Subject: Cleaning drone for our pump rigs

Hello,

We supply pump and hose rigs to firms that build cleaning vehicles for solar parks and large roofs. They want to fit a drone to those vehicles. Please design a quadcopter that washes panels with water fed through a hose from the ground. We expect to take 200 a year.

Our pump gives 10 L/min at up to 207 bar. The hose ends in a 3/8 inch quick coupler. In the air the drone carries 12 kg of hose and water. It should wash a strip at least 0.6 m wide in one pass, from half a metre above the glass. For stubborn dirt, the pilot also wants a single jet that he can aim up and down in flight, through at least 25 degrees. He must be able to shut the water off from the ground.

The drone starts from a 2.5 m square deck, with its propellers inside that square. For the road it folds by hand, without tools, to at most 1.2 m wide. Two people lift it, so it may weigh 35 kg with its battery and without the hose.

The vehicles already charge one kind of battery: 51.8 V, 22 Ah, 8.3 kg, 180 x 100 mm and 283 mm tall without its handle. It has a plug on a lead and an 8 mm latch hole in a narrow side. One battery should give 8 minutes of washing, and changing it should need no tools. For gusts we want lift of at least 1.5 times the total weight.

It works in its own spray all day. The pilot needs a forward picture, a warning of obstacles ahead, and lamps that show where the arms are. The vehicle builders' mechanics should be able to change a blade or a motor with ordinary keys.

Regards,
Purchasing, pump rigs

The designer's answer:

**What the rotors must carry**

1. At the brief's limits the drone weighs 35 + 12 = 47 kg, or 461 N. My specification estimate is 28.3 kg without hose, but a cautious tally of the pieces comes to about 31.9 kg. I therefore check flight at 44 kg as well. The structure is sized for 250 N up on each hub, 207 bar in every water part, and 12 kg of hose on one point.

**Eight minutes set the propeller**

2. A 968 mm propeller should lift 98 N at 2,200 rpm on 4.6 N m. Four take 4 x 4.6 x 230 = 4.2 kW at the shafts, or about 100 A from the battery with losses, at 40 kg. Power grows with weight to the power 1.5, so 47 kg takes 127 A. With 80% of 22 Ah used, that is just over 8 minutes. A 762 mm propeller needs 27% more power and lasts 6.5 minutes. An 1,100 mm one, with the same gaps, fills the 2.5 m deck completely. With 968 mm the rotors stand 1,240 mm apart across and 1,264 mm along, which leaves 272 mm between discs.

3. Each motor drives its propeller directly. A gearbox would allow a smaller motor, but would add four oil-filled housings to seal against spray. Hovering at 44 kg takes 4.6 x 44/40 = 5.1 N m on average; at 47 kg it takes 5.4 N m, and some 5.7 at the rear motors, nearer the battery. A 95 x 20 mm stator, rated at 5 N m, would run above its rating, and an overheated motor drops the drone. The stack is therefore 25 mm long, for 5 x 25/20 = 6.25 N m; this costs about 0.7 kg in all. The peak, kept at 10 N m, gives about 213 N a rotor, for gusts only. Two 6001 bearings carry the shaft, whose head passes the thrust into the lower one.

4. The blades swing on 10 mm bushes, so that they fold back along the arms. At 3,300 rpm each pulls an estimated 3.6 kN: 3,600/(10 x 12) = 30 MPa on the bush. They are solid PA6-GF30, moulded as a spar and then a skin, because a 12 mm shank in one shot would hold voids.

**An arm that folds with its wires inside**

5. Arms that pull off would need a power connector in the wet at every joint. I hinge them instead, and lead two power wires and a signal lead through a 20 mm bore in the hinge. Their slack lies in waves in the arm tube.

6. The hinge pin need not carry the arm's bending. A collar with an M52 x 2 thread pulls the two halves together, face to face. It needs six turns by hand and no tool. An O-ring drags on it against shaking. Drag alone is too little where a loose collar lets an arm fold in flight, so a spring catch in the collar, lifted by hand, also locks it: its 5 mm pin drops into a pocket in the hinge. The knob can rest lifted, and then it locks nothing, so the pilot must see all four pins down before each flight.

7. The arm is a 40 x 37 mm carbon tube. Where the rear tube leaves its sleeve it sees 250 N x 376 mm = 94 N m, and with 1,683 mm³ that is 56 MPa.

8. The front arm roots are 151 mm long and the rear ones 54 mm, so the folded front arms lie outside the rear ones.

**A frame that is also the dry box**

9. Bolted carbon plates would be lighter, but would need a separate sealed box and outside wiring. I weld a frame of 41.3 mm square 6061 tube instead. It carries the wires, and a deck below and a gasketed hatch above close it into two bays. The front root sees 250 N x 569 mm = 142 N m at its weld, which is 23 MPa in its 3.5 mm wall.

10. Sixteen screws pull the hatch down on rivet nuts, whose 1 mm heads set the squeeze of the 1.5 mm gasket. The yellow covers only shed spray. The power module and receiver are bonded to the deck, which cools them. Each motor controller hangs in a fluted housing under its rotor.

**Two ways to throw water**

11. One 25 degree fan covers 2 x 500 x tan 12.5° = 222 mm from half a metre, so a 0.6 m strip would need three passes. Five nozzles 137.5 mm apart cover 550 + 222 = 772 mm, with overlap. Their bar is clamped to the front legs and set by hand, 30 degrees each way.

12. A servo tilts a separate lance 10 degrees down and 18 up. For the single jet, one of the bar's nozzles, or a narrower one bought besides, goes into the lance's quick coupler; for the strip, the bar's hose does. Pipe, coupler and hose end pull about 0.3 N m on the pivot, against 1.1 N m rated. The rest is for the hose's stiffness.

13. The bar is 304 tube, 22.2 x 2 mm: 20.7 x 18.2/(2 x 2) = 94 MPa at 207 bar. The stress is higher where the stems are welded in.

14. The supply hose hangs by a sling from an eye midway between the front and rear rotors, so front and rear share its weight evenly and its coupling bears none. A solenoid valve, normally shut, stops the water.

**Battery within reach**

15. The battery drops into a cage behind the bays, and a bevelled plunger latches it. Its plug is the main switch. The battery sits 208 mm aft, which alone shifts the balance 8.3 x 208/44 = 39 mm. The spray bar in front takes back part of that, and the rear rotors carry the rest.

**Making, at 200 a year**

- Frame tubes: sawn, drilled, TIG welded, then powder coated. The mouths of the arm roots are milled after welding, which distorts them.
- Deck, hatch, cage sides and sheet brackets: laser cut 5052, bent where needed. Tray and lance plates: laser cut 6061.
- Hinge halves (7075), collars, motor bases and bells (6061): turned, then milled.
- Pod clamps: extruded, then milled. There are 800 a year of one section.
- Canopies and lid: vacuum formed ASA, since 200 a year do not pay for large injection moulds.
- Blades, capacitor hoods and lamp caps: injection moulded, at 800 a year or more of each.
- Leg loops: tube, bent soft and then aged.
- Spray bar: welded stainless steel, polished. Manifold: milled brass, with the lance pipe silver-soldered in.
- Bought: carbon tubes, collar catches, stators, magnets, bearings, controllers, servo, valve (250 bar), hoses and couplers (275 bar), camera, radar, receiver, flight controller and satellite antenna.

**Assembly and service**

1. Weld and coat the frame. Fit grommets, deck, brackets, cage and latch.
2. Build the legs with their tees, then hang them with the tray between them, complete with lance, valve and radar.
3. Fit the spray bar, distribution board, modules and camera.
4. Build each arm complete; drill the catch's pocket through the tightened collar, then bond the catch into the collar. Draw the arm's wires through the frame, fix it with four M5 screws and plug it in.
5. Close the hatch; fit covers, propellers and battery.

A motor comes off with its housing and controller by four M4 screws; once it is unplugged and its leads are freed from the plug, which is too wide for their hole, it leaves the housing by four more. The housing is bedded in sealant, which must then be renewed. Blades come out after two M6 bolts. All take hexagon keys.

**Check against the brief**

The model below still lacks the arm clips, the lower lance range and a way out for the motor's plug. All three hold up its release.

- 35 kg: not shown yet. I estimate 28.3 to 31.9 kg, and the upper figure leaves only 9%. Weigh the first one.
- 2.5 m deck: met, 2.21 x 2.23 m over the turning blades.
- 1.2 m folded: missed. It folds to 1.04 m with the front arms at 105 degrees, but their stop is at 120 degrees and nothing holds a folded arm, which can swing out or trap a hand when the drone is lifted. Each arm needs a clip on the frame that opens by hand; how it reaches the front arms, which fold wide of the rails, and clears the blades is still open.
- 8 minutes: about 9.2 by calculation at 44 kg, and just over 8 at 47 kg. To be tested, with the motors' temperature.
- Lift of 1.5 times the weight: 852/461 = 1.85 by calculation at 47 kg, for seconds only. To be tested.
- 12 kg of hose: met by calculation; the tray sees about 26 MPa and the tubes under it about 35 MPa. Full thrust at 40.3 kg makes that 35 x 852/395 = 75 MPa, against a yield of about 240 MPa.
- 0.6 m strip: 0.77 m by calculation. To be tested.
- Aimed jet, 25 degrees: missed. The angle is there, 28 degrees, but not the purpose. The lance points at most 10 degrees below level. At the washing height its tip is about 0.7 m above the glass, so the jet meets flat glass about 4 m ahead, where a 25 degree fan is 1.8 m wide and too weak for stubborn dirt. The range must shift down until the jet lands close ahead; how to clear the tray, front brace, radar and spray bar has to be worked out. Changing between jet and bar means landing, and the bar's jets are set by hand only.
- 207 bar: to be proof tested on every bar and every soldered lance. At 10 L/min the five 0.6 mm nozzles need only about 70 bar before losses, so the strip does not use the pump's full pressure.
- 3/8 inch coupler: met, by a plug on a swivel elbow. Shut-off: met, by a 250 bar valve that the pilot switches by radio. Battery without tools: met, since latch and plug work by hand.
- Your battery: its 180 x 100 mm fit the cage, 182 x 102 mm inside. I had to assume the latch hole's place and the plug's type; please send both before release.
- Ordinary keys: met for a blade, missed for a motor, whose leads must also be freed from their plug. The 12 mm hole in the housing and its grommet must be enlarged to pass the 19 x 8 mm plug.
- Picture, obstacle warning and lamps: provided by camera, radar and a lamp on each arm.
- Own spray all day: to be tested, at the collars, their catches and the grommets first.
- Blades: in wet nylon I estimate flutter from 4,500 rpm, against 3,300 at full thrust. Spin tests must confirm it. Carbon-filled nylon is the way out.

design.py (build123d, millimetres) builds the pieces and their assembly, and ends with product, the parts list, where each made piece names the folder of its shop programs. Its other words: bodies: what moves as one, the first standing still; joins: how the copies of a body hold; joints: a tree, each at 0 in the pose drawn; stops: copies that meet at the end of a range; cables: drawn only; order: each copy with the way it comes from, and how far; show: about six seconds of the product at work; yearly: how many are made in a year; spec: the ratings, loads, sizes and flows of such a product; drives: what moves each axis; tools: tool points with their payload; balances: it walks, flies, swims or balances. Part 1 of 4:

FILE: design.py
"""Hose-fed quadcopter cleaning drone. The nose points to -y; the arms are open and locked."""

import functools
import math
from collections import namedtuple

from build123d import *


X, Y, Z = Vector(1, 0, 0), Vector(0, 1, 0), Vector(0, 0, 1)
SIDES = (-1, 1)
CORNERS = [(-1, -1), (1, -1), (-1, 1), (1, 1)]  # front left, front right, rear left, rear right
Bore = namedtuple("Bore", "at way d depth pitch blind reamed", defaults=(0, False, False))  # a hole: mouth, direction, size; with a pitch it is tapped
PITCH = {3: 0.5, 4: 0.7, 5: 0.8, 6: 1, 8: 1.25}
CLEAR = {3: 3.4, 4: 4.5, 5: 5.5, 6: 6.6, 8: 9}
G14, G14_PITCH = 13.157, 1.337  # pipe thread G1/4, ISO 228
RIVET_HOLE, ARM_RIVET_HOLE, CLINCH_HOLE, STANDOFF_HOLE = 4.1, 3.3, 5.4, 4.2
SHEET, THIN_SHEET, CAGE_T, BRACKET_T, PLATE = 1.52, 1.21, 2.28, 3.04, 4.76
BEND_R = {SHEET: 2, CAGE_T: 2.5, BRACKET_T: 3.5}  # inner radius, by thickness


def sin(a): return math.sin(math.radians(a))
def cos(a): return math.cos(math.radians(a))
def tan(a): return math.tan(math.radians(a))
def polar(r, a, z=0): return Vector(r * cos(a), r * sin(a), z)


def frame(origin, z=Z, x=None):
    """A place with its z along z."""
    return Location(Plane(origin, x_dir=x, z_dir=z))


def tapped(at, way, m, depth, blind=False):
    return Bore(Vector(at), Vector(way), m, depth, PITCH[m], blind)


def plain(at, way, d, depth, **more):
    return Bore(Vector(at), Vector(way), d, depth, **more)


# ---- Rotors and arms
ROTOR_X, ROTOR_Y, ARM_Z = 620, 632, 490
SWEEP = {-1: 36, 1: 32}  # front and rear arms, from the x axis
REACH = {-1: 390, 1: 460}  # fold to rotor
ROTOR_ANGLE = [104, 45.5, 89, 107.5]
BLADE_SWING = [-1, 3.5, -2, 1, -1.5, 0.5, 0, 0]
HEADING = [math.degrees(math.atan2(sy * sin(SWEEP[sy]), sx * cos(SWEEP[sy]))) for sx, sy in CORNERS]
HAND = [-sx * sy for sx, sy in CORNERS]  # 1: the arm folds anticlockwise and its rotor turns clockwise
PODS = [Pos(sx * ROTOR_X, sy * ROTOR_Y, ARM_Z) * Rot(0, 0, a) for (sx, sy), a in zip(CORNERS, HEADING)]
JOINTS = [pod * Pos(-REACH[sy], 0, 0) for pod, (_, sy) in zip(PODS, CORNERS)]
FOLDS = [joint * Rot(0 if hand > 0 else 180, 0, 0) for joint, hand in zip(JOINTS, HAND)]
TUBE_D, TUBE_WALL, TUBE_SEAT = 40, 1.5, 40.1

# ---- Frame of square tube
BOX, BOX_WALL, STUB_WALL, BOX_R = 41.275, 2, 3.5, 1
FRAME_LOW, FRAME_TOP = ARM_Z - BOX / 2, ARM_Z + BOX / 2
RAIL_OUT, RAIL_FRONT, RAIL_REAR = 160, -327, 374
RAIL_X, RAIL_IN = RAIL_OUT - BOX / 2, RAIL_OUT - BOX
FRONT_MEMBER_Y, BAY_MEMBER_Y, REAR_MEMBER_Y = -301, (-117, 112), 348
CABLE_WAY = 25
WELD_VENT = 3  # in the closed members; it is opened to a rivet nut's hole after welding
CRUSH_D, CRUSH_WALL, CRUSH_L = 15.875, 3.5, BOX - BOX_WALL  # sleeves under the leg bolts, welded in and dressed flush
BAY_WAYS_X, FRONT_WAY_Y, REAR_WAY_Y, LEAD_WAY_Y, LEAD_ENTRY_Y = (-80, 80), -259, 22, 68, 160
STUB_END = -28  # from the fold
STUB_SEAT, STUB_SEAT_L, STUB_SEAT_R = 35.2, 38, 4.8  # the mouth is milled to size after welding
STUB_ROOT = {sy: REACH[sy] - (ROTOR_X - RAIL_OUT) / cos(SWEEP[sy]) for sy in SIDES}
STUB_Y = {sy: sy * (ROTOR_Y - (ROTOR_X - RAIL_OUT) * tan(SWEEP[sy])) for sy in SIDES}
ROOT_SCREWS = (-36, -52)
ANTENNA_AT, ANTENNA_D, ANTENNA_L = -126, 8, 94
SMA, SMA_PITCH, SMA_HOLE, SMA_L, SMA_GRIP, SMA_NUT = 6.35, 0.706, 6.5, 11, 4, 2  # SMA bulkhead jack, 1/4-36 UNS
COAX_Z, COAX_L = 4.5, 12  # where the cable leaves jack and plug
RIVET_NUT_HOLE, RIVET_NUT_HEAD, RIVET_NUT_L, RIVET_NUT_THREAD = 6, 1, 7.7, 4.5  # M4, as set
HATCH_HALF, HATCH_FRONT, HATCH_REAR, HATCH_EAR, GASKET_W, GASKET_T = 128, -290, 101, 6, 8, 1.5  # a sealed hatch shuts both electronics bays under the covers
HATCH_LOW = FRAME_TOP + RIVET_NUT_HEAD  # the nuts' heads set the gasket's squeeze
HATCH_TOP = HATCH_LOW + THIN_SHEET
HATCH_SCREWS = [(s * (HATCH_HALF + HATCH_EAR), y) for s in SIDES for y in (-270, -195, -105, -20, 65)] + [(x, y) for x in (-88, 0, 88) for y in (HATCH_FRONT - HATCH_EAR, HATCH_REAR + HATCH_EAR)]

# ---- Fold: x runs out along the arm from the butting faces; diameters are listed as (diameter, station)
FOLD_ANGLE, PIN_Y, PIN_D, PIN_L = 120, 17, 5, 26
BARREL_D, HINGE_BORE, LUG_R, LUG_ROUND, TONGUE = 49.4, 20, 5.5, 3, 16
NOTCH = (BARREL_D / 2 - PIN_Y) / tan(90 - FOLD_ANGLE / 2)  # its floor stops the folded arm
COLLAR_THREAD, COLLAR_PITCH, THREAD_FROM, THREAD_TO = 52, 2, -26, -14
PIN_SEAT = PIN_D + 0.03
BELL_MOUTH = [(HINGE_BORE, -3), (HINGE_BORE + 1, -0.9), (HINGE_BORE + 2.8, 0), (HINGE_BORE + 2.8, LUG_R)]  # the wires bend over it when the arm folds
PLUG_AF, PLUG_D, PLUG_END = STUB_SEAT - 0.1, 44, STUB_END - STUB_SEAT_L + 1
ROOT_OUT = [(PLUG_D - 2, PLUG_END), (PLUG_D, PLUG_END + 1), (PLUG_D, STUB_END), (BARREL_D, STUB_END), (BARREL_D, THREAD_FROM), (COLLAR_THREAD, THREAD_FROM + 1.3),
            (COLLAR_THREAD, THREAD_TO - 1.3), (BARREL_D, THREAD_TO), (BARREL_D, LUG_R)]
ROOT_IN = [(HINGE_BORE + 2, PLUG_END), (HINGE_BORE, PLUG_END + 1), *BELL_MOUTH]
SLEEVE_D, BEAD_D, SLEEVE_L, FLANGE_L, TUBE_START = 44, 46.8, 84, 18, 20
SLEEVE_OUT = [(BARREL_D, -LUG_R), (BARREL_D, FLANGE_L), (BEAD_D, FLANGE_L), (BEAD_D, 25), (SLEEVE_D, 28), (SLEEVE_D, 46), (BEAD_D, 49), (BEAD_D, 52), (SLEEVE_D, 55), (SLEEVE_D, 77), (BEAD_D, 80), (BEAD_D, SLEEVE_L - 0.5), (BEAD_D - 1, SLEEVE_L)]
SLEEVE_IN = [(d, -x) for d, x in BELL_MOUTH[::-1]] + [(HINGE_BORE, TUBE_START - 1), (HINGE_BORE + 2, TUBE_START), (TUBE_SEAT, TUBE_START), (TUBE_SEAT, SLEEVE_L - 0.5), (TUBE_SEAT + 1, SLEEVE_L)]
ARM_RIVETS = (40, 72)
DRAG_X, DRAG_CORD, DRAG_GROOVE, DRAG_W = 22.5, 1.5, 44.6, 2  # an O-ring under the collar's lip keeps water out, and the collar from shaking loose
COLLAR_D, COLLAR_END, COLLAR_LIP, COLLAR_TRAVEL = 58, 24, 47, 46
FLUTES, FLUTE_R, FLUTE_DEPTH, FLUTE_FROM = 14, 6.35, 1.4, -21
CATCH_X, CATCH_SEAT, CATCH_D, CATCH_PIN, CATCH_TRAVEL = 10, 28.2, 8, 5, 4  # a spring plunger in each collar; its pin drops into a pocket in the sleeve
COLLAR_OUT = [(COLLAR_D - 1, THREAD_FROM), (COLLAR_D, THREAD_FROM + 0.5), (COLLAR_D, 15), (53, COLLAR_END)]
COLLAR_IN = [(COLLAR_THREAD + 2, THREAD_FROM), (COLLAR_THREAD, THREAD_FROM + 1), (COLLAR_THREAD, THREAD_TO + 1), (COLLAR_THREAD + 0.4, THREAD_TO + 1), (COLLAR_THREAD + 0.4, THREAD_TO + 5),
             (BARREL_D + 0.15, THREAD_TO + 7), (BARREL_D + 0.15, FLANGE_L), (COLLAR_LIP + 0.6, FLANGE_L), (COLLAR_LIP, FLANGE_L + 1), (COLLAR_LIP, COLLAR_END)]

# ---- Pod: the origin is where the rotor's axis meets the tube's
POD_IN, POD_OUT, POD_W, POD_R = -88, 50, 68, 5
RING_D, RING_IN, SHELF_LOW, SHELF_TOP, NECK_W = 46, -52, 21, 25, 26
FIN_FROM, FIN_TO, FIN_W, FIN_LOW, SLIT = -41, 29, 12, -39, 2
FIN_NOTCH, FIN_NOTCH_TOP, FIN_R, SEAM_TOP = 10, -27, 5, 8  # the fin has a lobe for each screw; a cross slit parts the clamp from the lamp's seat
CLAMP_SCREWS, CLAMP_SCREW_Z, KEY_SCREW_X, LAMP_SCREW_X = (-30, -6, 18), -31, -5, 42
TUBE_END, POD_WAY_X, POD_WAY_D = 32, 12, 20
HOUSING_H, HOUSING_WALL, DECK_T = 21, 2.5, 4
RIB_PITCH, RIBS, RIB_R, RIB_DEPTH = 6, 19, 3.175, 0.8  # cooling flutes down both sides
MOTOR_Z = SHELF_TOP + HOUSING_H
POD_SCREWS = [(x, s * (POD_W / 2 - POD_R)) for x in (POD_IN + POD_R, POD_OUT - POD_R) for s in SIDES]
PHASE_AT, PHASE_WAY, PHASE_SEAT, PHASE_WALL = (37, 13), 12, 18, 2
HOOD_X, HOOD_L, HOOD_W, HOOD_H, HOOD_WALL, HOOD_BOSS_Y = -72, 30, 50, 13, 2, 19.5
HOOD_SINK, HOOD_GRIP = 8, 1.5  # the hood's screws are sunk above the controller
ESC_FROM, ESC_TO, ESC_W, ESC_H, ESC_EAR = -82, -22, 46, 13, (-42, 27)  # the controller hangs under the housing's deck
PHASE_MOUTH, PHASE_PLUG = Pos(ESC_TO, 12, -7), (19, 8, 13)  # the motor's socket on the controller; its plug's width, height and length
HOLDER_OUT = [(TUBE_D - 1, TUBE_END + 2), (TUBE_D, TUBE_END + 2.5), (TUBE_D, POD_OUT), (RING_D, POD_OUT), (RING_D, POD_OUT + 4)]
HOLDER_FLOOR, BUSH_SEAT = POD_OUT - 2.5, 10
HOLDER_IN = [(28, TUBE_END + 2), (28, HOLDER_FLOOR), (BUSH_SEAT, HOLDER_FLOOR), (BUSH_SEAT, POD_OUT + 4)]
LAMP_FACE, LAMP_BOARD_D, LAMP_SCREW_R, BOARD_T = POD_OUT + 4, 38, 10, 1.6
CAP_D, CAP_L, CAP_WALL, SPOUT_W, SPOUT_LOW, SPOUT_L = 50.1, 19, 2, 25, -43, 13
FACETS, FACET_LEAN = 12, 30

# ---- Motor: z from the top of the controller housing
BEARING_BORE, BEARING_D, BEARING_W, BEARING_Z = 12, 28, 8, (-2, 30)  # 6001
STATOR_D, STATOR_BORE, STACK_LOW, STACK_H, SLOTS, POLES = 95, 62, 9, 25, 36, 40
PILOT_D, BASE_PCR = 34, 24
AIR_WAY_R, AIR_WAY_W, AIR_WAY_H = 27, 14, 4  # four channels under the base let air in and water out
BASE_OUT = [(PILOT_D - 0.7, -2), (PILOT_D - 0.1, -1.7), (PILOT_D - 0.1, 0), (66, 0), (66, STACK_LOW), (STATOR_BORE + 0.08, STACK_LOW), (STATOR_BORE + 0.08, 34), (STATOR_BORE - 1, 35), (PILOT_D, 35), (PILOT_D, 40)]
BEARING_SEAT = BEARING_D + 0.02  # a bonded slip fit, since the stator's grip closes its upper end
BASE_IN = [(BEARING_D + 0.6, -2), (BEARING_SEAT, -1.7), (BEARING_SEAT, BEARING_Z[1] + BEARING_W), (24, BEARING_Z[1] + BEARING_W), (24, 40)]
SPACER_OUT = [(BEARING_D - 0.1, BEARING_Z[0] + BEARING_W), (BEARING_D - 0.1, BEARING_Z[1])]
SPACER_IN = [(24, z) for _, z in SPACER_OUT]
# The shaft screw clamps through the shaft spacer, which is short by PRELOAD and so takes out the bearings' play; its collar centres it
PRELOAD, SPACER_LOW, SPACER_TOP = 0.03, SPACER_OUT[0][1], SPACER_OUT[1][1]
SHAFT_SPACER_OUT = [(16.5, SPACER_LOW), (16.5, SPACER_LOW + 2), (23, SPACER_LOW + 2), (23, SPACER_LOW + 5), (16.5, SPACER_LOW + 5), (16.5, SPACER_TOP - PRELOAD)]
SHAFT_SPACER_IN = [(BEARING_BORE + 1.4, SPACER_LOW), (BEARING_BORE + 0.2, SPACER_LOW + 0.6), (BEARING_BORE + 0.2, SPACER_TOP - PRELOAD)]
MOTOR_D, RING_BORE, RING_LOW, WEB_LOW, WEB_TOP, BELL_TOP, SPIGOT_D, SPIGOT_TOP = 104, 100.4, 6, 41, 43.5, 49, 20, 51
VANE_TOP, VANES, VANE_IN, VENT_W, BOSS_D = BELL_TOP - THIN_SHEET, 12, 39, 13, 44
SHAFT_D = BEARING_BORE + 0.01
SHAFT_OUT = [(15, -4.5), (16, -4), (16, BEARING_Z[0]), (SHAFT_D, BEARING_Z[0]), (SHAFT_D, SPIGOT_TOP - 1.2), (SHAFT_D - 0.8, SPIGOT_TOP - 0.2)]
FLUX_OUT = [(MOTOR_D - 0.8, RING_LOW), (MOTOR_D, RING_LOW + 0.4), (MOTOR_D, WEB_LOW)]
FLUX_IN = [(RING_BORE, RING_LOW), (RING_BORE, WEB_LOW - 0.4), (RING_BORE + 0.6, WEB_LOW)]
BELL_RIM, BELL_RIM_LOW, BELL_BORE = 96, 37, SHAFT_D - 0.03
BELL_OUT = [(RING_BORE - 0.5, BELL_RIM_LOW), (RING_BORE + 0.09, BELL_RIM_LOW + 0.5), (RING_BORE + 0.09, WEB_LOW), (MOTOR_D, WEB_LOW), (MOTOR_D, VANE_TOP), (BOSS_D, VANE_TOP), (BOSS_D, BELL_TOP),
            (SPIGOT_D - 0.05, BELL_TOP), (SPIGOT_D - 0.05, SPIGOT_TOP - 0.4), (SPIGOT_D - 0.85, SPIGOT_TOP)]
COVER_SCREWS = [polar(45, 45 + 90 * k) for k in range(4)]
HUB_SCREWS = [Vector(sx * 7, sy * 16, 0) for sx, sy in CORNERS]

# ---- Propeller
PIVOT_R, BLADE_ROOT_R, BLADE_ROOT_T, BLADE_NECK, BLADE_FOLD = 36, 16, 12, 16, 91
BUSH_D, SHIM_T, HUB_T, PEDESTAL_W = 10, 0.8, 8, 24
SPRING_FREE, SPRING_FITTED = 1.15, 0.75  # a disc spring clamps each blade with 240 N, so that it stays where it is set
HUB_TOP = BELL_TOP + HUB_T
CAP_Z, HUB_CAP_T = HUB_TOP + BLADE_ROOT_T + 2 * SHIM_T + SPRING_FITTED, 3.42
BLADE_Z = HUB_TOP + SHIM_T + BLADE_ROOT_T / 2
BLADE_CAMBER, BLADE_DRAFT = 0.035, 1.5
BLADE_ROWS = [(BLADE_NECK, BLADE_ROOT_R, -BLADE_ROOT_R, 0, BLADE_ROOT_T, 0, BLADE_ROOT_T), (36, 17, -19, 6, 11.5, 0, 7), (64, 22, -32, 15, 10.5, 0, 2.5), (84, 26, -41, 18, 9.7, 0.3, 1.4),
              (105, 29, -46, 19, 9, 0.5, 1), (136, 30.5, -45.5, 17.5, 8.2, 0, 0.8), (168, 30, -42, 16, 7.5, -1, 0.8), (205, 28, -37, 14.5, 6.6, -2.2, 0.8), (242, 26, -32, 13, 5.8, -3.5, 0.8),
              (290, 22.5, -26.5, 11.5, 4.8, -5.2, 0.8), (338, 19, -22, 10.5, 4, -7, 0.9), (380, 16.5, -18, 9.5, 3.2, -8.8, 0.9), (416, 14, -15, 9, 2.6, -10.5, 0.9),
              (448, 9, -12, 8.5, 1.8, -12, 0.9)]  # from the pivot: station, leading edge, trailing edge, pitch angle, thickness, rise, thickness at the edges
# A blade is moulded in two shots, so that its thick shank has no voids: first the spar, its middle third
SPAR_SHARE, SPAR_RIM, SPAR_PIP, SPAR_PIPS = 1 / 3, 3, 3, [(0, -9), (0, 9), (168, 8), (328, 6)]  # the pips centre the spar in the second mould
SPAR_HEEL = SPAR_RIM - BLADE_ROOT_R + 0.2  # a flat for its gate
SPAR_EDGES = [(SPAR_RIM, SPAR_RIM), (3, 3), (3, 7), (3, 12), (3, 15), (3.5, 17), (4, 18), (4, 18), (4.5, 19), (5, 20), (6, 21)]  # how far it stays from the leading and the trailing edge, row by row

# ---- Landing gear
LEG_D, LEG_WALL, LEG_BEND_R, LEG_LEAN, LEG_RAKE, LEG_MID, LEG_HALF = 22.225, 1.5, 55, 11.5, 25, 40, 168
FOOT_D, FOOT_L, FOOT_AT, HUMP_H, HUMP_HALF, HUMP_ANGLE = 34, 80, 257, 88, 136, 62
FOOT_Z = FOOT_D / 2
LEG_SLOPE = (FRAME_LOW - FOOT_Z) / cos(LEG_LEAN)
FOOT_X = RAIL_X + LEG_SLOPE * sin(LEG_LEAN)
LOOPS = [frame((s * FOOT_X, LEG_MID, FOOT_Z), (s * cos(LEG_LEAN), 0, sin(LEG_LEAN)), (0, s, 0)) for s in SIDES]
LEG_TOP = [Vector(sx * RAIL_X, LEG_MID + sy * LEG_HALF, FRAME_LOW) for sx, sy in CORNERS]
LEG_DOWN = [Vector(sx * sin(LEG_LEAN) * cos(LEG_RAKE), sy * sin(LEG_RAKE), -cos(LEG_LEAN) * cos(LEG_RAKE)) for sx, sy in CORNERS]
LEG_TILT, LEG_SKEW = math.degrees(math.acos(-LEG_DOWN[0].Z)), math.degrees(math.asin(LEG_DOWN[1].X))
SOCKET_D, SOCKET_L, SOCKET_FLOOR, SOCKET_BOLT, SOCKET_BORE, LEG_SEAT = 28.575, 68, 32, 52, 22.5, 22.3
SOCKETS = [frame(top, -down, Z.cross(down).normalized()) for top, down in zip(LEG_TOP, LEG_DOWN)]


def on_leg(k, z):
    return LEG_TOP[k] + LEG_DOWN[k] * ((z - FRAME_LOW) / LEG_DOWN[k].Z)


BRACE_D, BRACE_WALL, BRACE_SEAT, BRACE_Z, TRAY_TUBE_X = 15.875, 1.2, 16, 182, 105
BRACE_X, BRACE_Y = on_leg(1, BRACE_Z).X, {-1: on_leg(1, BRACE_Z).Y, 1: on_leg(3, BRACE_Z).Y}
Tee = namedtuple("Tee", "bore skew low high floor bolt end")  # a slit ring with a socket for a brace; stations along the brace
LEG_TEE, BRACE_TEE = Tee(LEG_SEAT, LEG_SKEW, -11, 21, 24, 36, 48), Tee(BRACE_SEAT, 0, -11, 11, 20, 31, 40)
TEE_W, TEE_WALL = 21, 3
LEG_TEES = [frame(on_leg(k, BRACE_Z), LEG_DOWN[k], (X * -sx + LEG_DOWN[k] * sin(LEG_SKEW)).normalized()) * Rot(180, 0, 0) for k, (sx, _) in enumerate(CORNERS)]
BRACE_TEES = [frame((sx * TRAY_TUBE_X, BRACE_Y[sy], BRACE_Z), X * sy, Y * -sy) for sx, sy in CORNERS]
Saddle = namedtuple("Saddle", "bore face pitch length")  # face: how far it reaches past the tube's middle
TUBE_SADDLE, LEG_SADDLE, BAR_CAP = Saddle(BRACE_D, BRACE_D / 2 - 0.2, 12.5, 16), Saddle(LEG_D, LEG_D / 2 - 0.5, 15, 16), Saddle(LEG_D, -4, 15, 30)
SADDLE_BACK, SADDLE_EDGE, WING_SPACER, WING_L = 4, 4.5, 10, 30
BLOCK_TOP = -BAR_CAP.face - 1

# ---- Tray, lance holder and valve
TRAY_LOW, TRAY_HALF, TRAY_SPINE, TRAY_ARMS, TRAY_ARM_W = BRACE_Z + BRACE_D / 2, 124, 42, (-176, 86), 40
TRAY_TOP = TRAY_LOW + PLATE
TRAY_SADDLES = [Vector(sx * TRAY_TUBE_X, y, BRACE_Z) for y in TRAY_ARMS for sx in SIDES]
CHEEK_OUT, PIVOT_Y, PIVOT_Z, LANCE_RANGE = 19, -115, 288, (-10, 18)
CHEEK_IN = CHEEK_OUT - PLATE
CHEEK = [(-138, TRAY_TOP), (20, TRAY_TOP), (34, 242), (-28, 312), (-40, 312), (-52, 274), (-68, 274), (-80, 316), (-124, 316), (-138, 302)]
ANGLE_W, ANGLE_T, ANGLE_L, ANGLE_HOLE, ANGLES_Y = 19.05, 3.175, 30, 12, (-122, -81, -40, 1)
MANIFOLD_W, MANIFOLD_H, MANIFOLD_NOSE, MANIFOLD_TAIL, INLET_Y, WATER_BORE, PORT_DEPTH = 22, 24, -26, 71, 58, 6, 10  # from the pivot
TRUNNION_D, TRUNNION_L, HORN_PCR = 7.95, CHEEK_OUT - MANIFOLD_W / 2, 8.5
HORN_WINDOW_R = HORN_PCR + 3.3  # the heads of the horn's screws swing inside it
SERVO_HOLES = [(x, y) for x in (-34.85, 14.65) for y in (-5, 5)]  # standard servo case, holes 49.5 x 10
SERVO_CASE, SERVO_W, SERVO_EAR, SERVO_SPACER = (-30.3, 10.1), 20, 2.5, 6
LANCE = Pos(0, PIVOT_Y, PIVOT_Z)
STOP_PINS = [(LANCE * Rot(-tilt, 0, 0) * Pos(0, y, s * (MANIFOLD_H + PIN_D) / 2)).position for tilt, y, s in zip(LANCE_RANGE, (26, 45), (1, -1))]  # they also dowel the cheeks
SERVO = frame((-CHEEK_OUT - SERVO_SPACER - SERVO_EAR, PIVOT_Y, PIVOT_Z), X, Z)
PIPE_D, PIPE_L, MALE_L = 14.287, 137, 12
PIPE_SEAT, PIPE_SEAT_L = 14, 14
PIPE_END = MANIFOLD_NOSE + PIPE_SEAT_L - PIPE_L
PIPE_OUT = [(PIPE_SEAT - 1.1, 0), (PIPE_SEAT - 0.1, 0.5), (PIPE_SEAT - 0.1, PIPE_SEAT_L - 0.1), (PIPE_D, PIPE_SEAT_L + 0.3),
            (PIPE_D, PIPE_L - MALE_L - 3), (G14, PIPE_L - MALE_L - 2), (G14, PIPE_L - 0.9), (G14 - 1.8, PIPE_L)]
PIPE_IN = [(WATER_BORE + 1, 0), (WATER_BORE + 1, PIPE_L)]
COUPLER_L, COUPLER_GRIP, HOSE_END_L, GUARD_L, HOSE_D = 32, 9, 62, 95, 9
SEAL_T, PORT_RING_T, NIPPLE_L, TAIL_L, ELBOW_DROP, ELBOW_L = 2.03, 1, 19, 30, 27, 38  # a bonded seal under each G1/4 shoulder, a copper ring on the floor of each nut
VALVE_Y, VALVE_H, VALVE_STROKE, VALVE_SCREWS, INLET_WAY = 120, 36, 8, (20, 32), 23  # far enough aft for a bend of 80 in the hose to the lance
EYE_Y, EYE_D, EYE_BORE, EYE_L = 0, 36, 20, 13  # the supply hose hangs from this eye by a sling, so that its coupling bears no weight

# ---- Spray bar: x along it, nozzles toward -z
BAR_D, BAR_WALL, BAR_L, NOZZLE_PITCH, BAR_INLET_X, BAR_RANGE = 22.225, 2, 608, 137.5, 95, 30
BAR_GAP, BAR_SEAT_Z, BLOCK_L, BLOCK_LOW, PAD_HALF = 38, 104, 39, -15, 10
BAR_OUT = X.cross(LEG_DOWN[1]).normalized() * -1  # from the front legs to the bar
BAR_AT = on_leg(1, BAR_SEAT_Z) + BAR_OUT * BAR_GAP
BLOCK_X, BAR = BAR_AT.X, Pos(0, BAR_AT.Y, BAR_AT.Z)
STEM_D, STEM_HOLE, STEM_FOOT, STEM_L, INLET_L = 13.9, 14, 5.5, 41, 31
NOZZLES_X = [k * NOZZLE_PITCH for k in range(-2, 3)]
ORIFICE = 0.6
BAR_PLUG_OUT = [(BAR_D - 2 * BAR_WALL - 1.1, -6), (BAR_D - 2 * BAR_WALL - 0.1, -5.5), (BAR_D - 2 * BAR_WALL - 0.1, 0), (BAR_D, 0), (BAR_D, 2), (BAR_D - 2, 3)]
STUD_D, STUD_L = 5, 4
STUD_SWING = (BAR_D / 2 + STUD_L) * sin(BAR_RANGE) + STUD_D / 2 * cos(BAR_RANGE)

# ---- Battery and its cage
BATTERY_W, BATTERY_D, BATTERY_Y, BATTERY_LOW, BATTERY_SEAM, BATTERY_TOP, HANDLE_H = 180, 100, 208, 330, 570, 613, 39
CAGE_PLAY, CAGE_RETURN, CAGE_FOOT, CAGE_FLANGE, PAD_T = 1, 17, 22, 154, 3
CAGE_X, CAGE_HALF = BATTERY_W / 2 + CAGE_PLAY, BATTERY_D / 2 + CAGE_PLAY
FLOOR_LOW = BATTERY_LOW - PAD_T - PLATE
CAGE_RIVETS, CAGE_RIVET_X, FLOOR_SCREWS = (-38, -26, 26, 38), 128, [(sx * 78, sy * 34) for sx, sy in CORNERS]
CAGE_WINDOW = (72, 338, 432)  # width, from, to
FLARE_W, FLARE_RISE, FLARE_L, FLARE = 12, 4, 14, 30  # tabs that lead the battery in
LATCH_Y, LATCH_Z, LATCH_X, LATCH_TRAVEL = BATTERY_Y - 32, 532, 108.5, 5
LATCH_W, LATCH_H, LATCH_L, LATCH_WALL = 41.275, 31.75, 24, 12
SOCKET_Y, PLUG_AT, PLUG_Z, PLUG_PINS, PLUG_PULL = 200, (-203, 222), 470, 18, 60
SOCKET_RIVETS = [(sy * 37, sz * 13) for sy, sz in CORNERS]  # their tails stand above and below the wires in the rail

# ---- Covers: half outlines at the lower rim, and roof rows (y, crown, ridge x, ridge z, valley x, valley z, outer z)
SKIN, DRAFT, SKIRT_Z, LID_RIM, COVER_WASHER = 2, 4, 469, HATCH_TOP + 0.5, 1
FRONT_PLAN = [(80, -377), (94, -368), (120, -366), (186, -328), (227, -272), (177, -196), (168, -140)]
FRONT_ROOF = [(-385, 545, 70, 540, 112, 535, 524), (-325, 573, 77, 566, 128, 537, 527), (-260, 586, 85, 578, 148, 541, 531), (-195, 587, 92, 578, 162, 547, 537), (-130, 575, 96, 568, 168, 550, 542)]
REAR_PLAN = [(172, 270), (187, 294), (173, 386), (105, 428)]
REAR_ROOF = [(262, 555, 92, 551, 146, 539, 532), (305, 563, 90, 559, 144, 540, 533), (350, 564, 86, 559, 138, 539, 532), (395, 557, 80, 553, 130, 537, 530), (438, 544, 74, 541, 122, 533, 527)]
LID_PLAN, LID_TOP, LID_CROWN = [(167, -140), (167, 135)], 553, 4
NOSE_Y, WINDOW_W, WINDOW_TOP, WINDOW_R, PANEL_W, PANEL_TOP, NOSE_SCREW = FRONT_PLAN[0][1], 128, 533, 6.35, 144, 538, (51, 491)
BRACKET_W, BRACKET_H, COVER_SCREW_H, SHORT_RIVETS, LONG_RIVETS = 16, 17, 10.5, (20, 33), (70, 83)


def wall_seat(point, inward, rim, level=FRAME_TOP):
    """The place of a cover bracket: on top of the frame or hatch, at the cover's outer face, x inward."""
    inward = Vector(inward).normalized()
    return frame(Vector(*point, level) + inward * ((level - rim) * tan(DRAFT)), Z, inward)


SIDE_A, SIDE_B = Vector(FRONT_PLAN[-2]), Vector(FRONT_PLAN[-1])
SIDE_MID, SIDE_IN = (SIDE_A + SIDE_B) / 2, Z.cross(SIDE_B - SIDE_A)
FRONT_SEATS = [wall_seat((s * SIDE_MID.X, SIDE_MID.Y), (s * SIDE_IN.X, SIDE_IN.Y), SKIRT_Z) for s in SIDES]
LID_SEATS = [wall_seat((sx * 60, LID_PLAN[sy > 0][1]), (0, -sy), LID_RIM, HATCH_TOP) for sx, sy in CORNERS]
REAR_SEATS = [wall_seat((sx * (60 if sy < 0 else 35), REAR_PLAN[0 if sy < 0 else -1][1]), (0, -sy), SKIRT_Z) for sx, sy in CORNERS]
WALL_SCREW = frame((COVER_SCREW_H * tan(DRAFT), 0, COVER_SCREW_H), (-cos(DRAFT), 0, sin(DRAFT)), Y)  # from a seat; z out of the wall
NOSE = frame((0, NOSE_Y, SKIRT_Z), (0, -cos(DRAFT), sin(DRAFT)), X)  # the nose's outer face; y up it
NOSE_SCREWS = [NOSE * Pos(s * NOSE_SCREW[0], NOSE_SCREW[1] - SKIRT_Z, -SKIN) for s in SIDES]

# ---- Deck and what it carries
DECK_HALF, DECK_FRONT, DECK_REAR, DECK_NOSE, DECK_LIP = 134, -326, 130, 64, 31
DECK_LOW = FRAME_LOW - SHEET
DECK_RIVETS = [(s * 127, y) for s in SIDES for y in (-290, -190, -60, 50)] + [(s * 45, y) for s in SIDES for y in BAY_MEMBER_Y]
DRAINS = [(s * 110, y) for s in SIDES for y in (-270, -145, -89, 84)]
CLIPS, CLIP_REACH, CLIP_T, CLIP_H, CLIP_BORE = [(14, -149), (28, -14), (-20, -149)], 9.5, 1.2, 2.6, 3  # under the deck, for the leads of valve and servo
CLIP_RIVETS = [(x + CLIP_REACH, y) for x, y in CLIPS]
PDB_Y, PDB_SIZE, PDB_POST = 5, (150, 130), 10
PDB_HOLES = [(sx * 69, sy * 59) for sx, sy in CORNERS]
PDB_Z, LEAD_HOLE, ARM_WIRE_HOLE = DECK_LOW + PDB_POST, 6.3, 4.4
ARM_PADS, POLE_PITCH, ARM_SOCKET_L, ARM_PLUG = {-1: (26, -42), 1: (45, 14)}, 14, 17, (26, 12, 16)  # each arm plugs into the board
ARM_MOUTH = Pos(ARM_SOCKET_L, 0, ARM_PLUG[1] / 2)
PDB_PADS = {"battery": [(-38, 53), (-38, 37)], "module": [(3, -56), (-3, -56)]}  # plus, minus
PDB_PADS |= {k: [(sx * ARM_PADS[sy][0], ARM_PADS[sy][1] - s * sx * POLE_PITCH / 2) for s in SIDES] for k, (sx, sy) in enumerate(CORNERS)}
MODULES = {"Flight controller": ((0, -185), (72, 50, 18)), "Power module": ((-40, -78), (36, 30, 14)), "Receiver": ((58, -256), (46, 34, 14))}  # place, size
COOLED = ("Power module", "Receiver")  # bonded flat on the deck, their heat sink, with heat-conducting tape
MODULE_PAD, DECK_WAY, DECK_WAY_D, GPS_Y, HATCH_WAY, HATCH_WAY_D = 3, (0, -265), 20, -205, (28, -256), 12
DECK_LEADS = {"servo": (-4.5, 0, 3), "camera": (0, -4.5, 3), "valve": (0, 4.5, 3), "radar": (4.5, 0, 4)}  # place in the deck's grommet, diameter
FC_ROWS = [(-Y, ("servo", "camera", "valve", "radar", "satellites")), (-X, (2, "power", 0)), (X, ("receiver", 1, 3))]  # the flight controller's sockets; numbers are arms
FC_SIZE, FC_PITCH, SIGNAL_GRIP, SIGNAL_PLUG_L = Vector(MODULES["Flight controller"][1]), 14, 6, 24  # M8 connectors, IEC 61076-2-104
FC_SOCKETS = {lead: frame(out * abs(out.dot(FC_SIZE)) / 2 + Z.cross(out) * (n - len(row) // 2) * FC_PITCH + Z * FC_SIZE.Z / 2, out, Z) for out, row in FC_ROWS for n, lead in enumerate(row)}
RADIO_SOCKET = frame((MODULES["Receiver"][1][0] / 2, 8, 7), X, Z)
MODULE_SOCKETS = {"Flight controller": [(place, 8, 1, SIGNAL_GRIP) for place in FC_SOCKETS.values()], "Power module": [], "Receiver": [(RADIO_SOCKET, SMA, SMA_PITCH, SMA_GRIP)]}  # place, thread, pitch, length
CAMERA_Y, CAMERA_Z, CAMERA_SIZE, LAMP_X, HANGER_X, HANGER_W, HANGER_SCREWS, HANGER_RIVETS = -327, 403, (106, 36, 19), 35, 30, 22, (436, 451), (-304, -290)
CAMERA_WAY_D = 12  # passes the M8 plug on the camera's lead
RADAR_LEAD, TIE_T, TIE_W = DECK_LEADS["radar"][2], 1.2, 3.6
RADAR_Y, RADAR_Z, RADAR_SIZE, RADAR_SCREWS = -340, 199, (62, 22, 62), [(s * 9, 211) for s in SIDES]


# ================================================================ sketches and features that several pieces share
def outline(points, plane=Plane.XY, radius=0):
    with BuildSketch(plane) as sketch:
        with BuildLine():
            Polyline(*points, close=True)
        make_face()
        if radius:
            fillet(sketch.vertices(), radius)
    return sketch.sketch


def half_section(outer, inner=None, axis=Axis.Z):
    """Half the section of a turned piece, from its (diameter, station) lists."""
    points = [(d / 2, s) for d, s in outer + (inner or [(0, outer[0][1]), (0, outer[-1][1])])[::-1]]
    return outline(points, Plane.XZ) if axis == Axis.Z else outline([(s, r) for r, s in points])


def turned(outer, inner=None, axis=Axis.Z, holes=()):
    with BuildPart() as piece:
        revolve(half_section(outer, inner, axis), axis)
        drill(holes)
    return piece.part


def rod(d, low, high, bore=0):
    return turned([(d, low), (d, high)], bore and [(bore, low), (bore, high)])


def drill(holes):
    """Cuts the holes into the piece that is being built. A blind thread has three pitches of core hole under it."""
    for hole in holes:
        add(Solid.make_cylinder(hole.d / 2, hole.depth + 1.5, Plane(hole.at - hole.way * 1.5, z_dir=hole.way)), mode=Mode.SUBTRACT)
        if hole.pitch and hole.blind:
            add(Solid.make_cylinder((hole.d - hole.pitch) / 2, hole.depth + 3 * hole.pitch, Plane(hole.at, z_dir=hole.way)), mode=Mode.SUBTRACT)


def block(x, y, z, mode=Mode.ADD):
    """A box between the pairs of coordinates, in the piece that is being built."""
    with Locations((sum(x) / 2, sum(y) / 2, sum(z) / 2)):
        Box(abs(x[1] - x[0]), abs(y[1] - y[0]), abs(z[1] - z[0]), mode=mode)


def bent(points, plane, thickness=SHEET):
    """The section of a bent strip; points is its face on the right of the way that it runs."""
    points = [Vector(p) for p in points]
    left = [Z.cross(b - a).normalized() for a, b in zip(points, points[1:])]
    other = [p + (a + b) * (thickness / (1 + a.dot(b))) for p, a, b in zip(points, left[:1] + left, left + left[-1:])]
    with BuildSketch(plane) as sketch:
        add(outline(points + other[::-1]))
        for p, q, a, b in zip(points[1:], other[1:], left, left[1:]):
            inside, outside = (q, p) if a.cross(b).Z > 0 else (p, q)
            fillet(sketch.vertices().sort_by_distance(inside)[0], BEND_R[thickness])
            fillet(sketch.vertices().sort_by_distance(outside)[0], BEND_R[thickness] + thickness)
    return sketch.sketch


def spot(place, x=0, y=0, z=0):
    return (place * Pos(x, y, z)).position


def way(place, x=0, y=0, z=0):
    return spot(place, x, y, z) - place.position


# ================================================================ frame
def box_tube(plane, length, holes, wall=BOX_WALL):
    with BuildPart() as tube:
        with BuildSketch(plane):
            RectangleRounded(BOX, BOX, BOX_R)
            Rectangle(BOX - 2 * wall, BOX - 2 * wall, mode=Mode.SUBTRACT)
        extrude(amount=length)
        drill(holes)
    return tube.part


BRACKET_RIVETS = [spot(seat, x) for seat in FRONT_SEATS for x in SHORT_RIVETS] + [spot(seat, x) for seat in REAR_SEATS for x in LONG_RIVETS]
HATCH_STUDS = [tuple(spot(seat, x))[:2] for seat in LID_SEATS for x in SHORT_RIVETS]
CAGE_RIVET_SPOTS = [Vector(s * CAGE_RIVET_X, BATTERY_Y + y, FRAME_TOP) for s in SIDES for y in CAGE_RIVETS]
HANGER_RIVET_SPOTS = [(s * HANGER_X, y) for s in SIDES for y in HANGER_RIVETS]


def rivet_holes(x, y, half_x, half_y):
    """The rivet holes in the top and bottom walls of the frame tube whose middle is at x, y."""
    spots = [(p.X, p.Y, 1, RIVET_HOLE) for p in BRACKET_RIVETS + CAGE_RIVET_SPOTS] + [(*p, -1, RIVET_HOLE) for p in DECK_RIVETS + HANGER_RIVET_SPOTS] + [(*p, 1, RIVET_NUT_HOLE) for p in HATCH_SCREWS]
    return [plain((u - x, v - y, s * BOX / 2), Z * -s, d, BOX_WALL + 2) for u, v, s, d in spots if abs(u - x) < half_x and abs(v - y) < half_y]


def rail_holes(side):
    inner, outer = -side * BOX / 2, side * BOX / 2
    holes = rivet_holes(side * RAIL_X, 0, BOX / 2, RAIL_REAR)
    holes += [plain((0, LEG_MID + s * LEG_HALF, BOX / 2), -Z, d, depth) for s in SIDES for d, depth in ((CLEAR[8], BOX), (math.ceil(CRUSH_D), BOX_WALL + 2))]
    holes += [plain((outer, STUB_Y[s] - s, 0), X * -side, CABLE_WAY, BOX_WALL + 2) for s in SIDES]
    holes += [plain((inner, y, 0), X * side, CABLE_WAY, BOX_WALL + 2) for y in (FRONT_WAY_Y, REAR_WAY_Y)]
    if side < 0:  # the battery socket and its leads
        holes += [plain((inner, LEAD_WAY_Y, 0), -X, CABLE_WAY, BOX_WALL + 2), plain((0, LEAD_ENTRY_Y, -BOX / 2), Z, CABLE_WAY, BOX_WALL + 2)]
        holes += [plain((outer, SOCKET_Y + y, z), X, RIVET_HOLE, BOX_WALL + 2) for y, z in SOCKET_RIVETS]
    return holes


def make_left_rail():
    return box_tube(Plane((0, RAIL_FRONT, 0), X, Y), RAIL_REAR - RAIL_FRONT, rail_holes(-1))


def make_right_rail():
    return box_tube(Plane((0, RAIL_FRONT, 0), X, Y), RAIL_REAR - RAIL_FRONT, rail_holes(1))


def make_crush_sleeve():
    return rod(CRUSH_D, -CRUSH_L, 0, CRUSH_D - 2 * CRUSH_WALL)


FRONT_MEMBER_HOLES, BULKHEAD_HOLES, REAR_MEMBER_HOLES = (rivet_holes(0, y, RAIL_IN, BOX / 2) for y in (FRONT_MEMBER_Y, BAY_MEMBER_Y[1], REAR_MEMBER_Y))
BAY_MEMBER_HOLES = rivet_holes(0, BAY_MEMBER_Y[0], RAIL_IN, BOX / 2) + [plain((x, -BOX / 2, 0), Y, CABLE_WAY, BOX) for x in BAY_WAYS_X]


def make_front_member():
    return box_tube(Plane.YZ.offset(-RAIL_IN), 2 * RAIL_IN, FRONT_MEMBER_HOLES)


def make_bay_member():
    return box_tube(Plane.YZ.offset(-RAIL_IN), 2 * RAIL_IN, BAY_MEMBER_HOLES)


def make_bulkhead_member():
    return box_tube(Plane.YZ.offset(-RAIL_IN), 2 * RAIL_IN, BULKHEAD_HOLES)


def make_rear_member():
    return box_tube(Plane.YZ.offset(-RAIL_IN), 2 * RAIL_IN, REAR_MEMBER_HOLES)


STUB_HOLES = [plain((x, 0, BOX / 2), -Z, CLEAR[5], BOX) for x in ROOT_SCREWS]
ANTENNA_HOLE = plain((ANTENNA_AT, 0, -BOX / 2), Z, SMA_HOLE, STUB_WALL + 2)


def stub(sy, holes):
    """An arm's square root, mitred to lie on the rail."""
    with BuildPart() as piece:
        add(box_tube(Plane.YZ.offset(STUB_ROOT[sy] - BOX), STUB_END - STUB_ROOT[sy] + BOX, holes, STUB_WALL))
        split(bisect_by=Plane((STUB_ROOT[sy], 0, 0), z_dir=polar(1, SWEEP[sy])))
        with BuildSketch(Plane.YZ.offset(STUB_END)):
            RectangleRounded(STUB_SEAT, STUB_SEAT, STUB_SEAT_R)
        extrude(amount=-STUB_SEAT_L, mode=Mode.SUBTRACT)
    return piece.part


def make_front_stub():
    return stub(-1, STUB_HOLES)


def make_antenna_stub():
    return stub(-1, STUB_HOLES + [ANTENNA_HOLE])


def make_rear_stub():
    return stub(1, STUB_HOLES)


DECK_FOLD_Y = NOSE_Y + (2 * SKIN + 0.1) / cos(DRAFT) + (DECK_LOW - SKIRT_Z) * tan(DRAFT)
DECK_SECTION = [(DECK_FOLD_Y + DECK_LIP * tan(DRAFT), DECK_LOW + DECK_LIP), (DECK_FOLD_Y, DECK_LOW), (DECK_FRONT + 10, DECK_LOW)]
STANDOFFS = [(x, PDB_Y + y) for x, y in PDB_HOLES]


def make_deck():
    with BuildPart() as deck:
        with BuildSketch(Plane.XY.offset(DECK_LOW)):
            with Locations((0, (DECK_FRONT + DECK_REAR) / 2)):
                RectangleRounded(2 * DECK_HALF, DECK_REAR - DECK_FRONT, 6)
            with Locations(*[(p.X, p.Y) for p in LEG_TOP[:2]]):
                Circle(SOCKET_D / 2 + 5, mode=Mode.SUBTRACT)
            for spots, d in ((DECK_RIVETS + HANGER_RIVET_SPOTS + CLIP_RIVETS, RIVET_HOLE), (DRAINS, 3), (STANDOFFS, STANDOFF_HOLE), ([DECK_WAY], DECK_WAY_D)):
                with Locations(*spots):
                    Circle(d / 2, mode=Mode.SUBTRACT)
        extrude(amount=SHEET)
        extrude(bent(DECK_SECTION, Plane.YZ), amount=DECK_NOSE, both=True)
        drill([plain(spot(p, z=-SKIN), way(p, z=-1), CLINCH_HOLE, 3) for p in NOSE_SCREWS])
    return deck.part


def hatch_outline(inset=0):
    with BuildSketch() as plan:
        with Locations((0, (HATCH_FRONT + HATCH_REAR) / 2)):
            RectangleRounded(2 * (HATCH_HALF - inset), HATCH_REAR - HATCH_FRONT - 2 * inset, GASKET_W + 2 - inset)
    return plan.sketch


def make_bay_hatch():
    with BuildPart() as hatch:
        with BuildSketch():
            add(hatch_outline())
            with Locations(*HATCH_SCREWS):
                Circle(HATCH_EAR + 3)
            with Locations(*[(seat.position.X, HATCH_REAR) for seat in LID_SEATS[2:]]):  # tabs for the lid's rear brackets
                RectangleRounded(BRACKET_W + 4, 2 * (LID_PLAN[1][1] - HATCH_REAR - 4), 4)
            for spots, d in ((HATCH_SCREWS, CLEAR[4]), (HATCH_STUDS, 4), ([HATCH_WAY], HATCH_WAY_D)):
                with Locations(*spots):
                    Circle(d / 2, mode=Mode.SUBTRACT)
        extrude(amount=THIN_SHEET)
    return hatch.part


def make_hatch_gasket():
    with BuildPart() as gasket:
        with BuildSketch():
            add(hatch_outline())
            add(hatch_outline(GASKET_W), mode=Mode.SUBTRACT)
        extrude(amount=GASKET_T)
    return gasket.part


def bracket_section(rivets):
    heel = (SKIN + 0.1) / cos(DRAFT)
    return [(heel + BRACKET_H * tan(DRAFT), BRACKET_H), (heel, 0), (rivets[-1] + 7, 0)]


def cover_bracket(rivets):
    with BuildPart() as bracket:
        extrude(bent(bracket_section(rivets), Plane.XZ), amount=BRACKET_W / 2, both=True)
        drill([plain((x, 0, SHEET), -Z, RIVET_HOLE, 2) for x in rivets] + [plain(spot(WALL_SCREW, z=-SKIN), way(WALL_SCREW, z=-1), CLINCH_HOLE, 3)])
    return bracket.part


def make_cover_bracket():
    return cover_bracket(SHORT_RIVETS)


def make_tail_bracket():
    return cover_bracket(LONG_RIVETS)


CAGE_SECTION = [(CAGE_X - CAGE_FOOT, FLOOR_LOW - CAGE_T), (CAGE_X + CAGE_T, FLOOR_LOW - CAGE_T), (CAGE_X + CAGE_T, FRAME_TOP), (CAGE_FLANGE, FRAME_TOP)]
CAGE_PLAN = [(CAGE_X - CAGE_RETURN, -CAGE_HALF - CAGE_T), (CAGE_X + CAGE_T, -CAGE_HALF - CAGE_T), (CAGE_X + CAGE_T, CAGE_HALF + CAGE_T), (CAGE_X - CAGE_RETURN, CAGE_HALF + CAGE_T)]
CAGE_TAB, CAGE_POST = CAGE_HALF - BEND_R[CAGE_T] - 3, (FLOOR_LOW + 6, FRAME_TOP - 6)
FLARE_SECTION = [Vector(CAGE_HALF + CAGE_T, CAGE_POST[1]) + p for p in (Vector(), Y * FLARE_RISE, Y * FLARE_RISE + polar(FLARE_L, 90 - FLARE))]


def make_cage_side():
    width, low, high = CAGE_WINDOW
    with BuildPart() as side:
        extrude(bent(CAGE_SECTION, Plane.XZ, CAGE_T), amount=CAGE_TAB, both=True)
        extrude(bent(CAGE_PLAN, Plane.XY.offset(CAGE_POST[0]), CAGE_T), amount=CAGE_POST[1] - CAGE_POST[0], dir=Z)
        flare = extrude(bent(FLARE_SECTION, Plane.YZ.offset(CAGE_X - CAGE_RETURN), CAGE_T), amount=FLARE_W, dir=X)
        mirror(flare, about=Plane.XZ)
        with BuildSketch(Plane.YZ.offset(CAGE_X - 1)):
            with Locations((0, (low + high) / 2)):
                RectangleRounded(width, high - low, 6)
        extrude(amount=CAGE_T + 2, mode=Mode.SUBTRACT)
        drill([plain((CAGE_RIVET_X, y, FRAME_TOP), Z, RIVET_HOLE, CAGE_T) for y in CAGE_RIVETS] + [plain((RAIL_X, 0, FRAME_TOP), Z, CLEAR[8], CAGE_T)])
        drill([plain((x, y, FLOOR_LOW), -Z, CLEAR[4], CAGE_T) for x, y in FLOOR_SCREWS if x > 0])
    return side.part


FLOOR_HOLES = [tapped((x, y, PLATE), -Z, 4, PLATE) for x, y in FLOOR_SCREWS]


def floor_sheet(thickness, holes):
    with BuildPart() as sheet:
        with BuildSketch():
            RectangleRounded(BATTERY_W - 4, BATTERY_D - 6, 5)
            RectangleRounded(BATTERY_W - 48, BATTERY_D - 36, 10, mode=Mode.SUBTRACT)
        extrude(amount=thickness)
        drill(holes)
    return sheet.part


def make_cage_floor():
    return floor_sheet(PLATE, FLOOR_HOLES)

def make_battery_pad():
    return floor_sheet(PAD_T, [plain((x, y, PAD_T), -Z, 6, PAD_T) for x, y in FLOOR_SCREWS])


def angle(width, height, foot, wall, length, holes):
    """A length of angle along y, its corner on the axis; foot and wall are the thicknesses of its legs."""
    with BuildPart() as piece:
        extrude(outline([(0, 0), (width, 0), (width, foot), (wall, foot), (wall, height), (0, height)], Plane.XZ), amount=length / 2, both=True)
        drill(holes)
    return piece.part


LATCH = Pos(LATCH_X - LATCH_WALL, LATCH_Y, FRAME_TOP + CAGE_T)
LATCH_HOLES = [Bore(Vector(LATCH_WALL, 0, LATCH_Z - LATCH.position.Z), -X, 10, LATCH_WALL, 1)] + [plain((CAGE_RIVET_X - LATCH.position.X, BATTERY_Y + y - LATCH_Y, PLATE), -Z, RIVET_HOLE, PLATE) for y in CAGE_RIVETS[:2]]


def make_latch_bracket():
    return angle(LATCH_W, LATCH_H, PLATE, LATCH_WALL, LATCH_L, LATCH_HOLES)


# ================================================================ covers
def walls(plan, rim, radius, inset, low):
    """The drafted walls of a cover as a solid, inset from the outer face, from the height low up."""
    with BuildPart() as solid:
        with BuildSketch(Plane.XY.offset(low)):
            add(outline(plan + [(-x, y) for x, y in plan[::-1]], radius=radius))
            if shift := -inset / cos(DRAFT) - (low - rim) * tan(DRAFT):
                offset(amount=shift)
        extrude(amount=FRAME_TOP + 85 - low - (30 if rim > SKIRT_Z else 0), taper=DRAFT)
    return solid.part


def roof_height(row, x):
    """Across a canopy: a crowned middle, a shoulder that falls from the ridge to the valley, and a nearly flat ear."""
    _, crown, ridge, ridge_z, valley, valley_z, outer_z = row
    shoulder, ear = (valley_z - ridge_z) / (valley - ridge), (outer_z - valley_z) / (240 - valley)
    past = lambda u: (u + math.hypot(u, 2.5)) / 2  # a crease with a small radius
    beyond = past(abs(x) - ridge)
    return crown - (crown - ridge_z) * ((abs(x) - beyond) / ridge) ** 2 + shoulder * beyond + (ear - shoulder) * past(abs(x) - valley)


def roof(rows, inset):
    """All that lies under a canopy's roof."""
    sections = []
    for k, row in enumerate(rows):
        y, _, ridge, _, valley = row[:5]
        before, after = rows[max(k - 1, 0)], rows[min(k + 1, len(rows) - 1)]
        half = [ridge * f for f in (0.3, 0.6, 0.8)] + [ridge + u for u in (-9, -3, 3, 9)] + [(ridge + valley) / 2] + [valley + u for u in (-9, -3, 3, 9, 22)] + [(valley + 262) / 2, 245]
        points = []
        for x in [-u for u in half[::-1]] + [0] + half:
            across = roof_height(row, x + 0.5) - roof_height(row, x - 0.5)
            along = (roof_height(after, x) - roof_height(before, x)) / (after[0] - before[0])
            points.append(Vector(x, y, roof_height(row, x) - inset * math.sqrt(1 + across**2 + along**2)))
        if not sections:
            stations = [p.X for p in points]
        sides = Wire.make_polygon([points[-1], (245, y, 400), (-245, y, 400), points[0]], close=False)
        sections.append(Wire([Edge.make_spline(points, parameters=stations), *sides.edges()]))
    return Solid.make_loft(sections)


def lid_roof(inset):
    with BuildPart() as under:
        with BuildSketch(Plane.XZ):
            with BuildLine():
                arc = ThreePointArc((-175, LID_TOP - inset), (0, LID_TOP + LID_CROWN - inset), (175, LID_TOP - inset))
                Polyline(arc @ 1, (175, 400), (-175, 400), arc @ 0)
            make_face()
        extrude(amount=160, both=True)
    return under.part


@functools.cache
def cover_body(name, inset=0, below=0):
    """A cover as one solid. With inset = SKIN it is the room inside, and so the forming tool."""
    plan, rim, corner, edge, top = {"front": (FRONT_PLAN, SKIRT_Z, 16, 6, lambda: roof(FRONT_ROOF, inset)), "rear": (REAR_PLAN, SKIRT_Z, 18, 7, lambda: roof(REAR_ROOF, inset)),
                                    "lid": (LID_PLAN, LID_RIM, 10, 5, lambda: lid_roof(inset))}[name]
    with BuildPart() as body:
        add(walls(plan, rim, corner, inset, rim - below))
        add(top(), mode=Mode.INTERSECT)
        fillet(body.faces().sort_by(Axis.Z)[-1].edges(), edge - inset)
    return body.part


def wall_holes(seats):
    return [plain(spot(seat * WALL_SCREW), way(seat * WALL_SCREW, z=-1), CLEAR[4], SKIN + 1) for seat in seats]


def notch_plans(joints, y, under):
    """Openings in a canopy's skirt, as plan and height: for two arm stubs, and across its wall at y for what lies under it."""
    stubs = [([tuple(spot(joint, x, s * (BOX / 2 + 1)))[:2] for x, s in ((-155, -1), (-25, -1), (-25, 1), (-155, 1))], FRAME_TOP + 1 - SKIRT_Z) for joint in joints]
    return stubs + [([(sx * (RAIL_OUT + 1), y + sy * 16) for sx, sy in ((-1, -1), (1, -1), (1, 1), (-1, 1))], under + 1 - SKIRT_Z)]


FRONT_NOTCHES, REAR_NOTCHES = notch_plans(JOINTS[:2], FRONT_PLAN[-1][1], HATCH_TOP), notch_plans(JOINTS[2:], REAR_PLAN[0][1], FRAME_TOP)


def cut_notches(notches):
    for notch, high in notches:
        extrude(outline(notch, Plane.XY.offset(SKIRT_Z)), amount=high, dir=Z, mode=Mode.SUBTRACT)


def make_front_canopy():
    with BuildPart() as canopy:
        add(cover_body("front"))
        add(cover_body("front", SKIN, 1), mode=Mode.SUBTRACT)
        cut_notches(FRONT_NOTCHES)
        with BuildSketch(Plane.XZ.offset(-NOSE_Y - 15)):
            with Locations((0, WINDOW_TOP - 40)):
                RectangleRounded(WINDOW_W, 80, WINDOW_R)
        extrude(amount=20, mode=Mode.SUBTRACT)
        drill(wall_holes(FRONT_SEATS))
    return canopy.part


def make_rear_canopy():
    with BuildPart() as canopy:
        add(cover_body("rear"))
        add(cover_body("rear", SKIN, 1), mode=Mode.SUBTRACT)
        cut_notches(REAR_NOTCHES)
        drill(wall_holes(REAR_SEATS))
    return canopy.part


def make_bay_lid():
    with BuildPart() as lid:
        add(cover_body("lid"))
        add(cover_body("lid", SKIN, 1), mode=Mode.SUBTRACT)
        drill(wall_holes(LID_SEATS))
    return lid.part


def make_nose_panel():
    with BuildPart() as panel:
        with BuildSketch():
            with Locations((0, (PANEL_TOP - SKIRT_Z) / 2)):
                RectangleRounded(PANEL_W, PANEL_TOP - SKIRT_Z, 6)
            with Locations(*[(s * NOSE_SCREW[0], NOSE_SCREW[1] - SKIRT_Z) for s in SIDES]):
                Circle(CLEAR[4] / 2, mode=Mode.SUBTRACT)
        extrude(amount=SKIN)
    return panel.part


# ================================================================ fold
def lug_outline(toward):
    """A hinge half seen along the pin: the butting face, and the lug that reaches toward +x or -x past it."""
    with BuildSketch() as sketch:
        add(outline([(0, -30), (0, PIN_Y - LUG_R), (toward * LUG_R, PIN_Y - LUG_R), (toward * LUG_R, PIN_Y + LUG_R - 2), (toward * -1, BARREL_D / 2 + 2), (toward * -1, 30), (toward * -100, 30), (toward * -100, -30)]))
        fillet([v for v in sketch.vertices() if abs(v.X - toward * LUG_R) < 0.01], LUG_ROUND)
    return sketch.sketch


ROOT_HOLES = [tapped((x, 0, s * PLUG_AF / 2), Z * -s, 5, (PLUG_AF - HINGE_BORE) / 2 + 1) for s in SIDES for x in ROOT_SCREWS] + [
    plain((0, PIN_Y, 20.5), -Z, PIN_SEAT, 21 + PIN_L / 2, reamed=True), plain((0, PIN_Y, -20.5), Z, PIN_D, 20.2 - PIN_L / 2)]  # the pin's seat, and the way for a drift
SLEEVE_HOLES = [plain((0, PIN_Y, TONGUE / 2), -Z, PIN_SEAT, TONGUE, reamed=True)] + [plain((x, s * SLEEVE_D / 2, 0), Y * -s, ARM_RIVET_HOLE, 4) for x in ARM_RIVETS for s in SIDES] + [plain((CATCH_X, -BARREL_D / 2, 0), Y, CATCH_PIN + 1, 3.2)]  # the catch's pocket is drilled through the tightened collar
COLLAR_HOLES = [plain((CATCH_X, -COLLAR_D / 2, 0), Y, 12, COLLAR_D / 2 - CATCH_SEAT), plain((CATCH_X, -COLLAR_D / 2, 0), Y, CATCH_D, (COLLAR_D - BARREL_D) / 2, reamed=True)]


def make_hinge_root():
    with BuildPart() as root:
        revolve(half_section(ROOT_OUT, ROOT_IN, Axis.X), Axis.X)
        extrude(lug_outline(1), amount=30, both=True, mode=Mode.INTERSECT)
        block((-NOTCH, 10), (0, 30), (-TONGUE / 2 - 0.1, TONGUE / 2 + 0.1), Mode.SUBTRACT)
        with BuildSketch(Plane.YZ.offset(STUB_END)):
            Circle(30)
            Rectangle(PLUG_AF, PLUG_AF, mode=Mode.SUBTRACT)
        extrude(amount=PLUG_END - STUB_END, mode=Mode.SUBTRACT)
        drill(ROOT_HOLES)
    return root.part


def make_hinge_sleeve():
    with BuildPart() as sleeve:
        revolve(half_section(SLEEVE_OUT, SLEEVE_IN, Axis.X), Axis.X)
        revolve(half_section(*([(d, DRAG_X + s * DRAG_W / 2) for s in SIDES] for d in (BARREL_D, DRAG_GROOVE)), Axis.X), Axis.X, mode=Mode.SUBTRACT)
        extrude(lug_outline(-1), amount=30, both=True, mode=Mode.INTERSECT)
        with BuildSketch(Plane.XY.offset(TONGUE / 2), Plane.XY.offset(-TONGUE / 2 - 20)):
            with Locations((NOTCH - 15, PIN_Y - LUG_R - 1.3 + 15)):
                RectangleRounded(30, 30, 3.5)
        extrude(amount=20, mode=Mode.SUBTRACT)
        drill(SLEEVE_HOLES)
    return sleeve.part
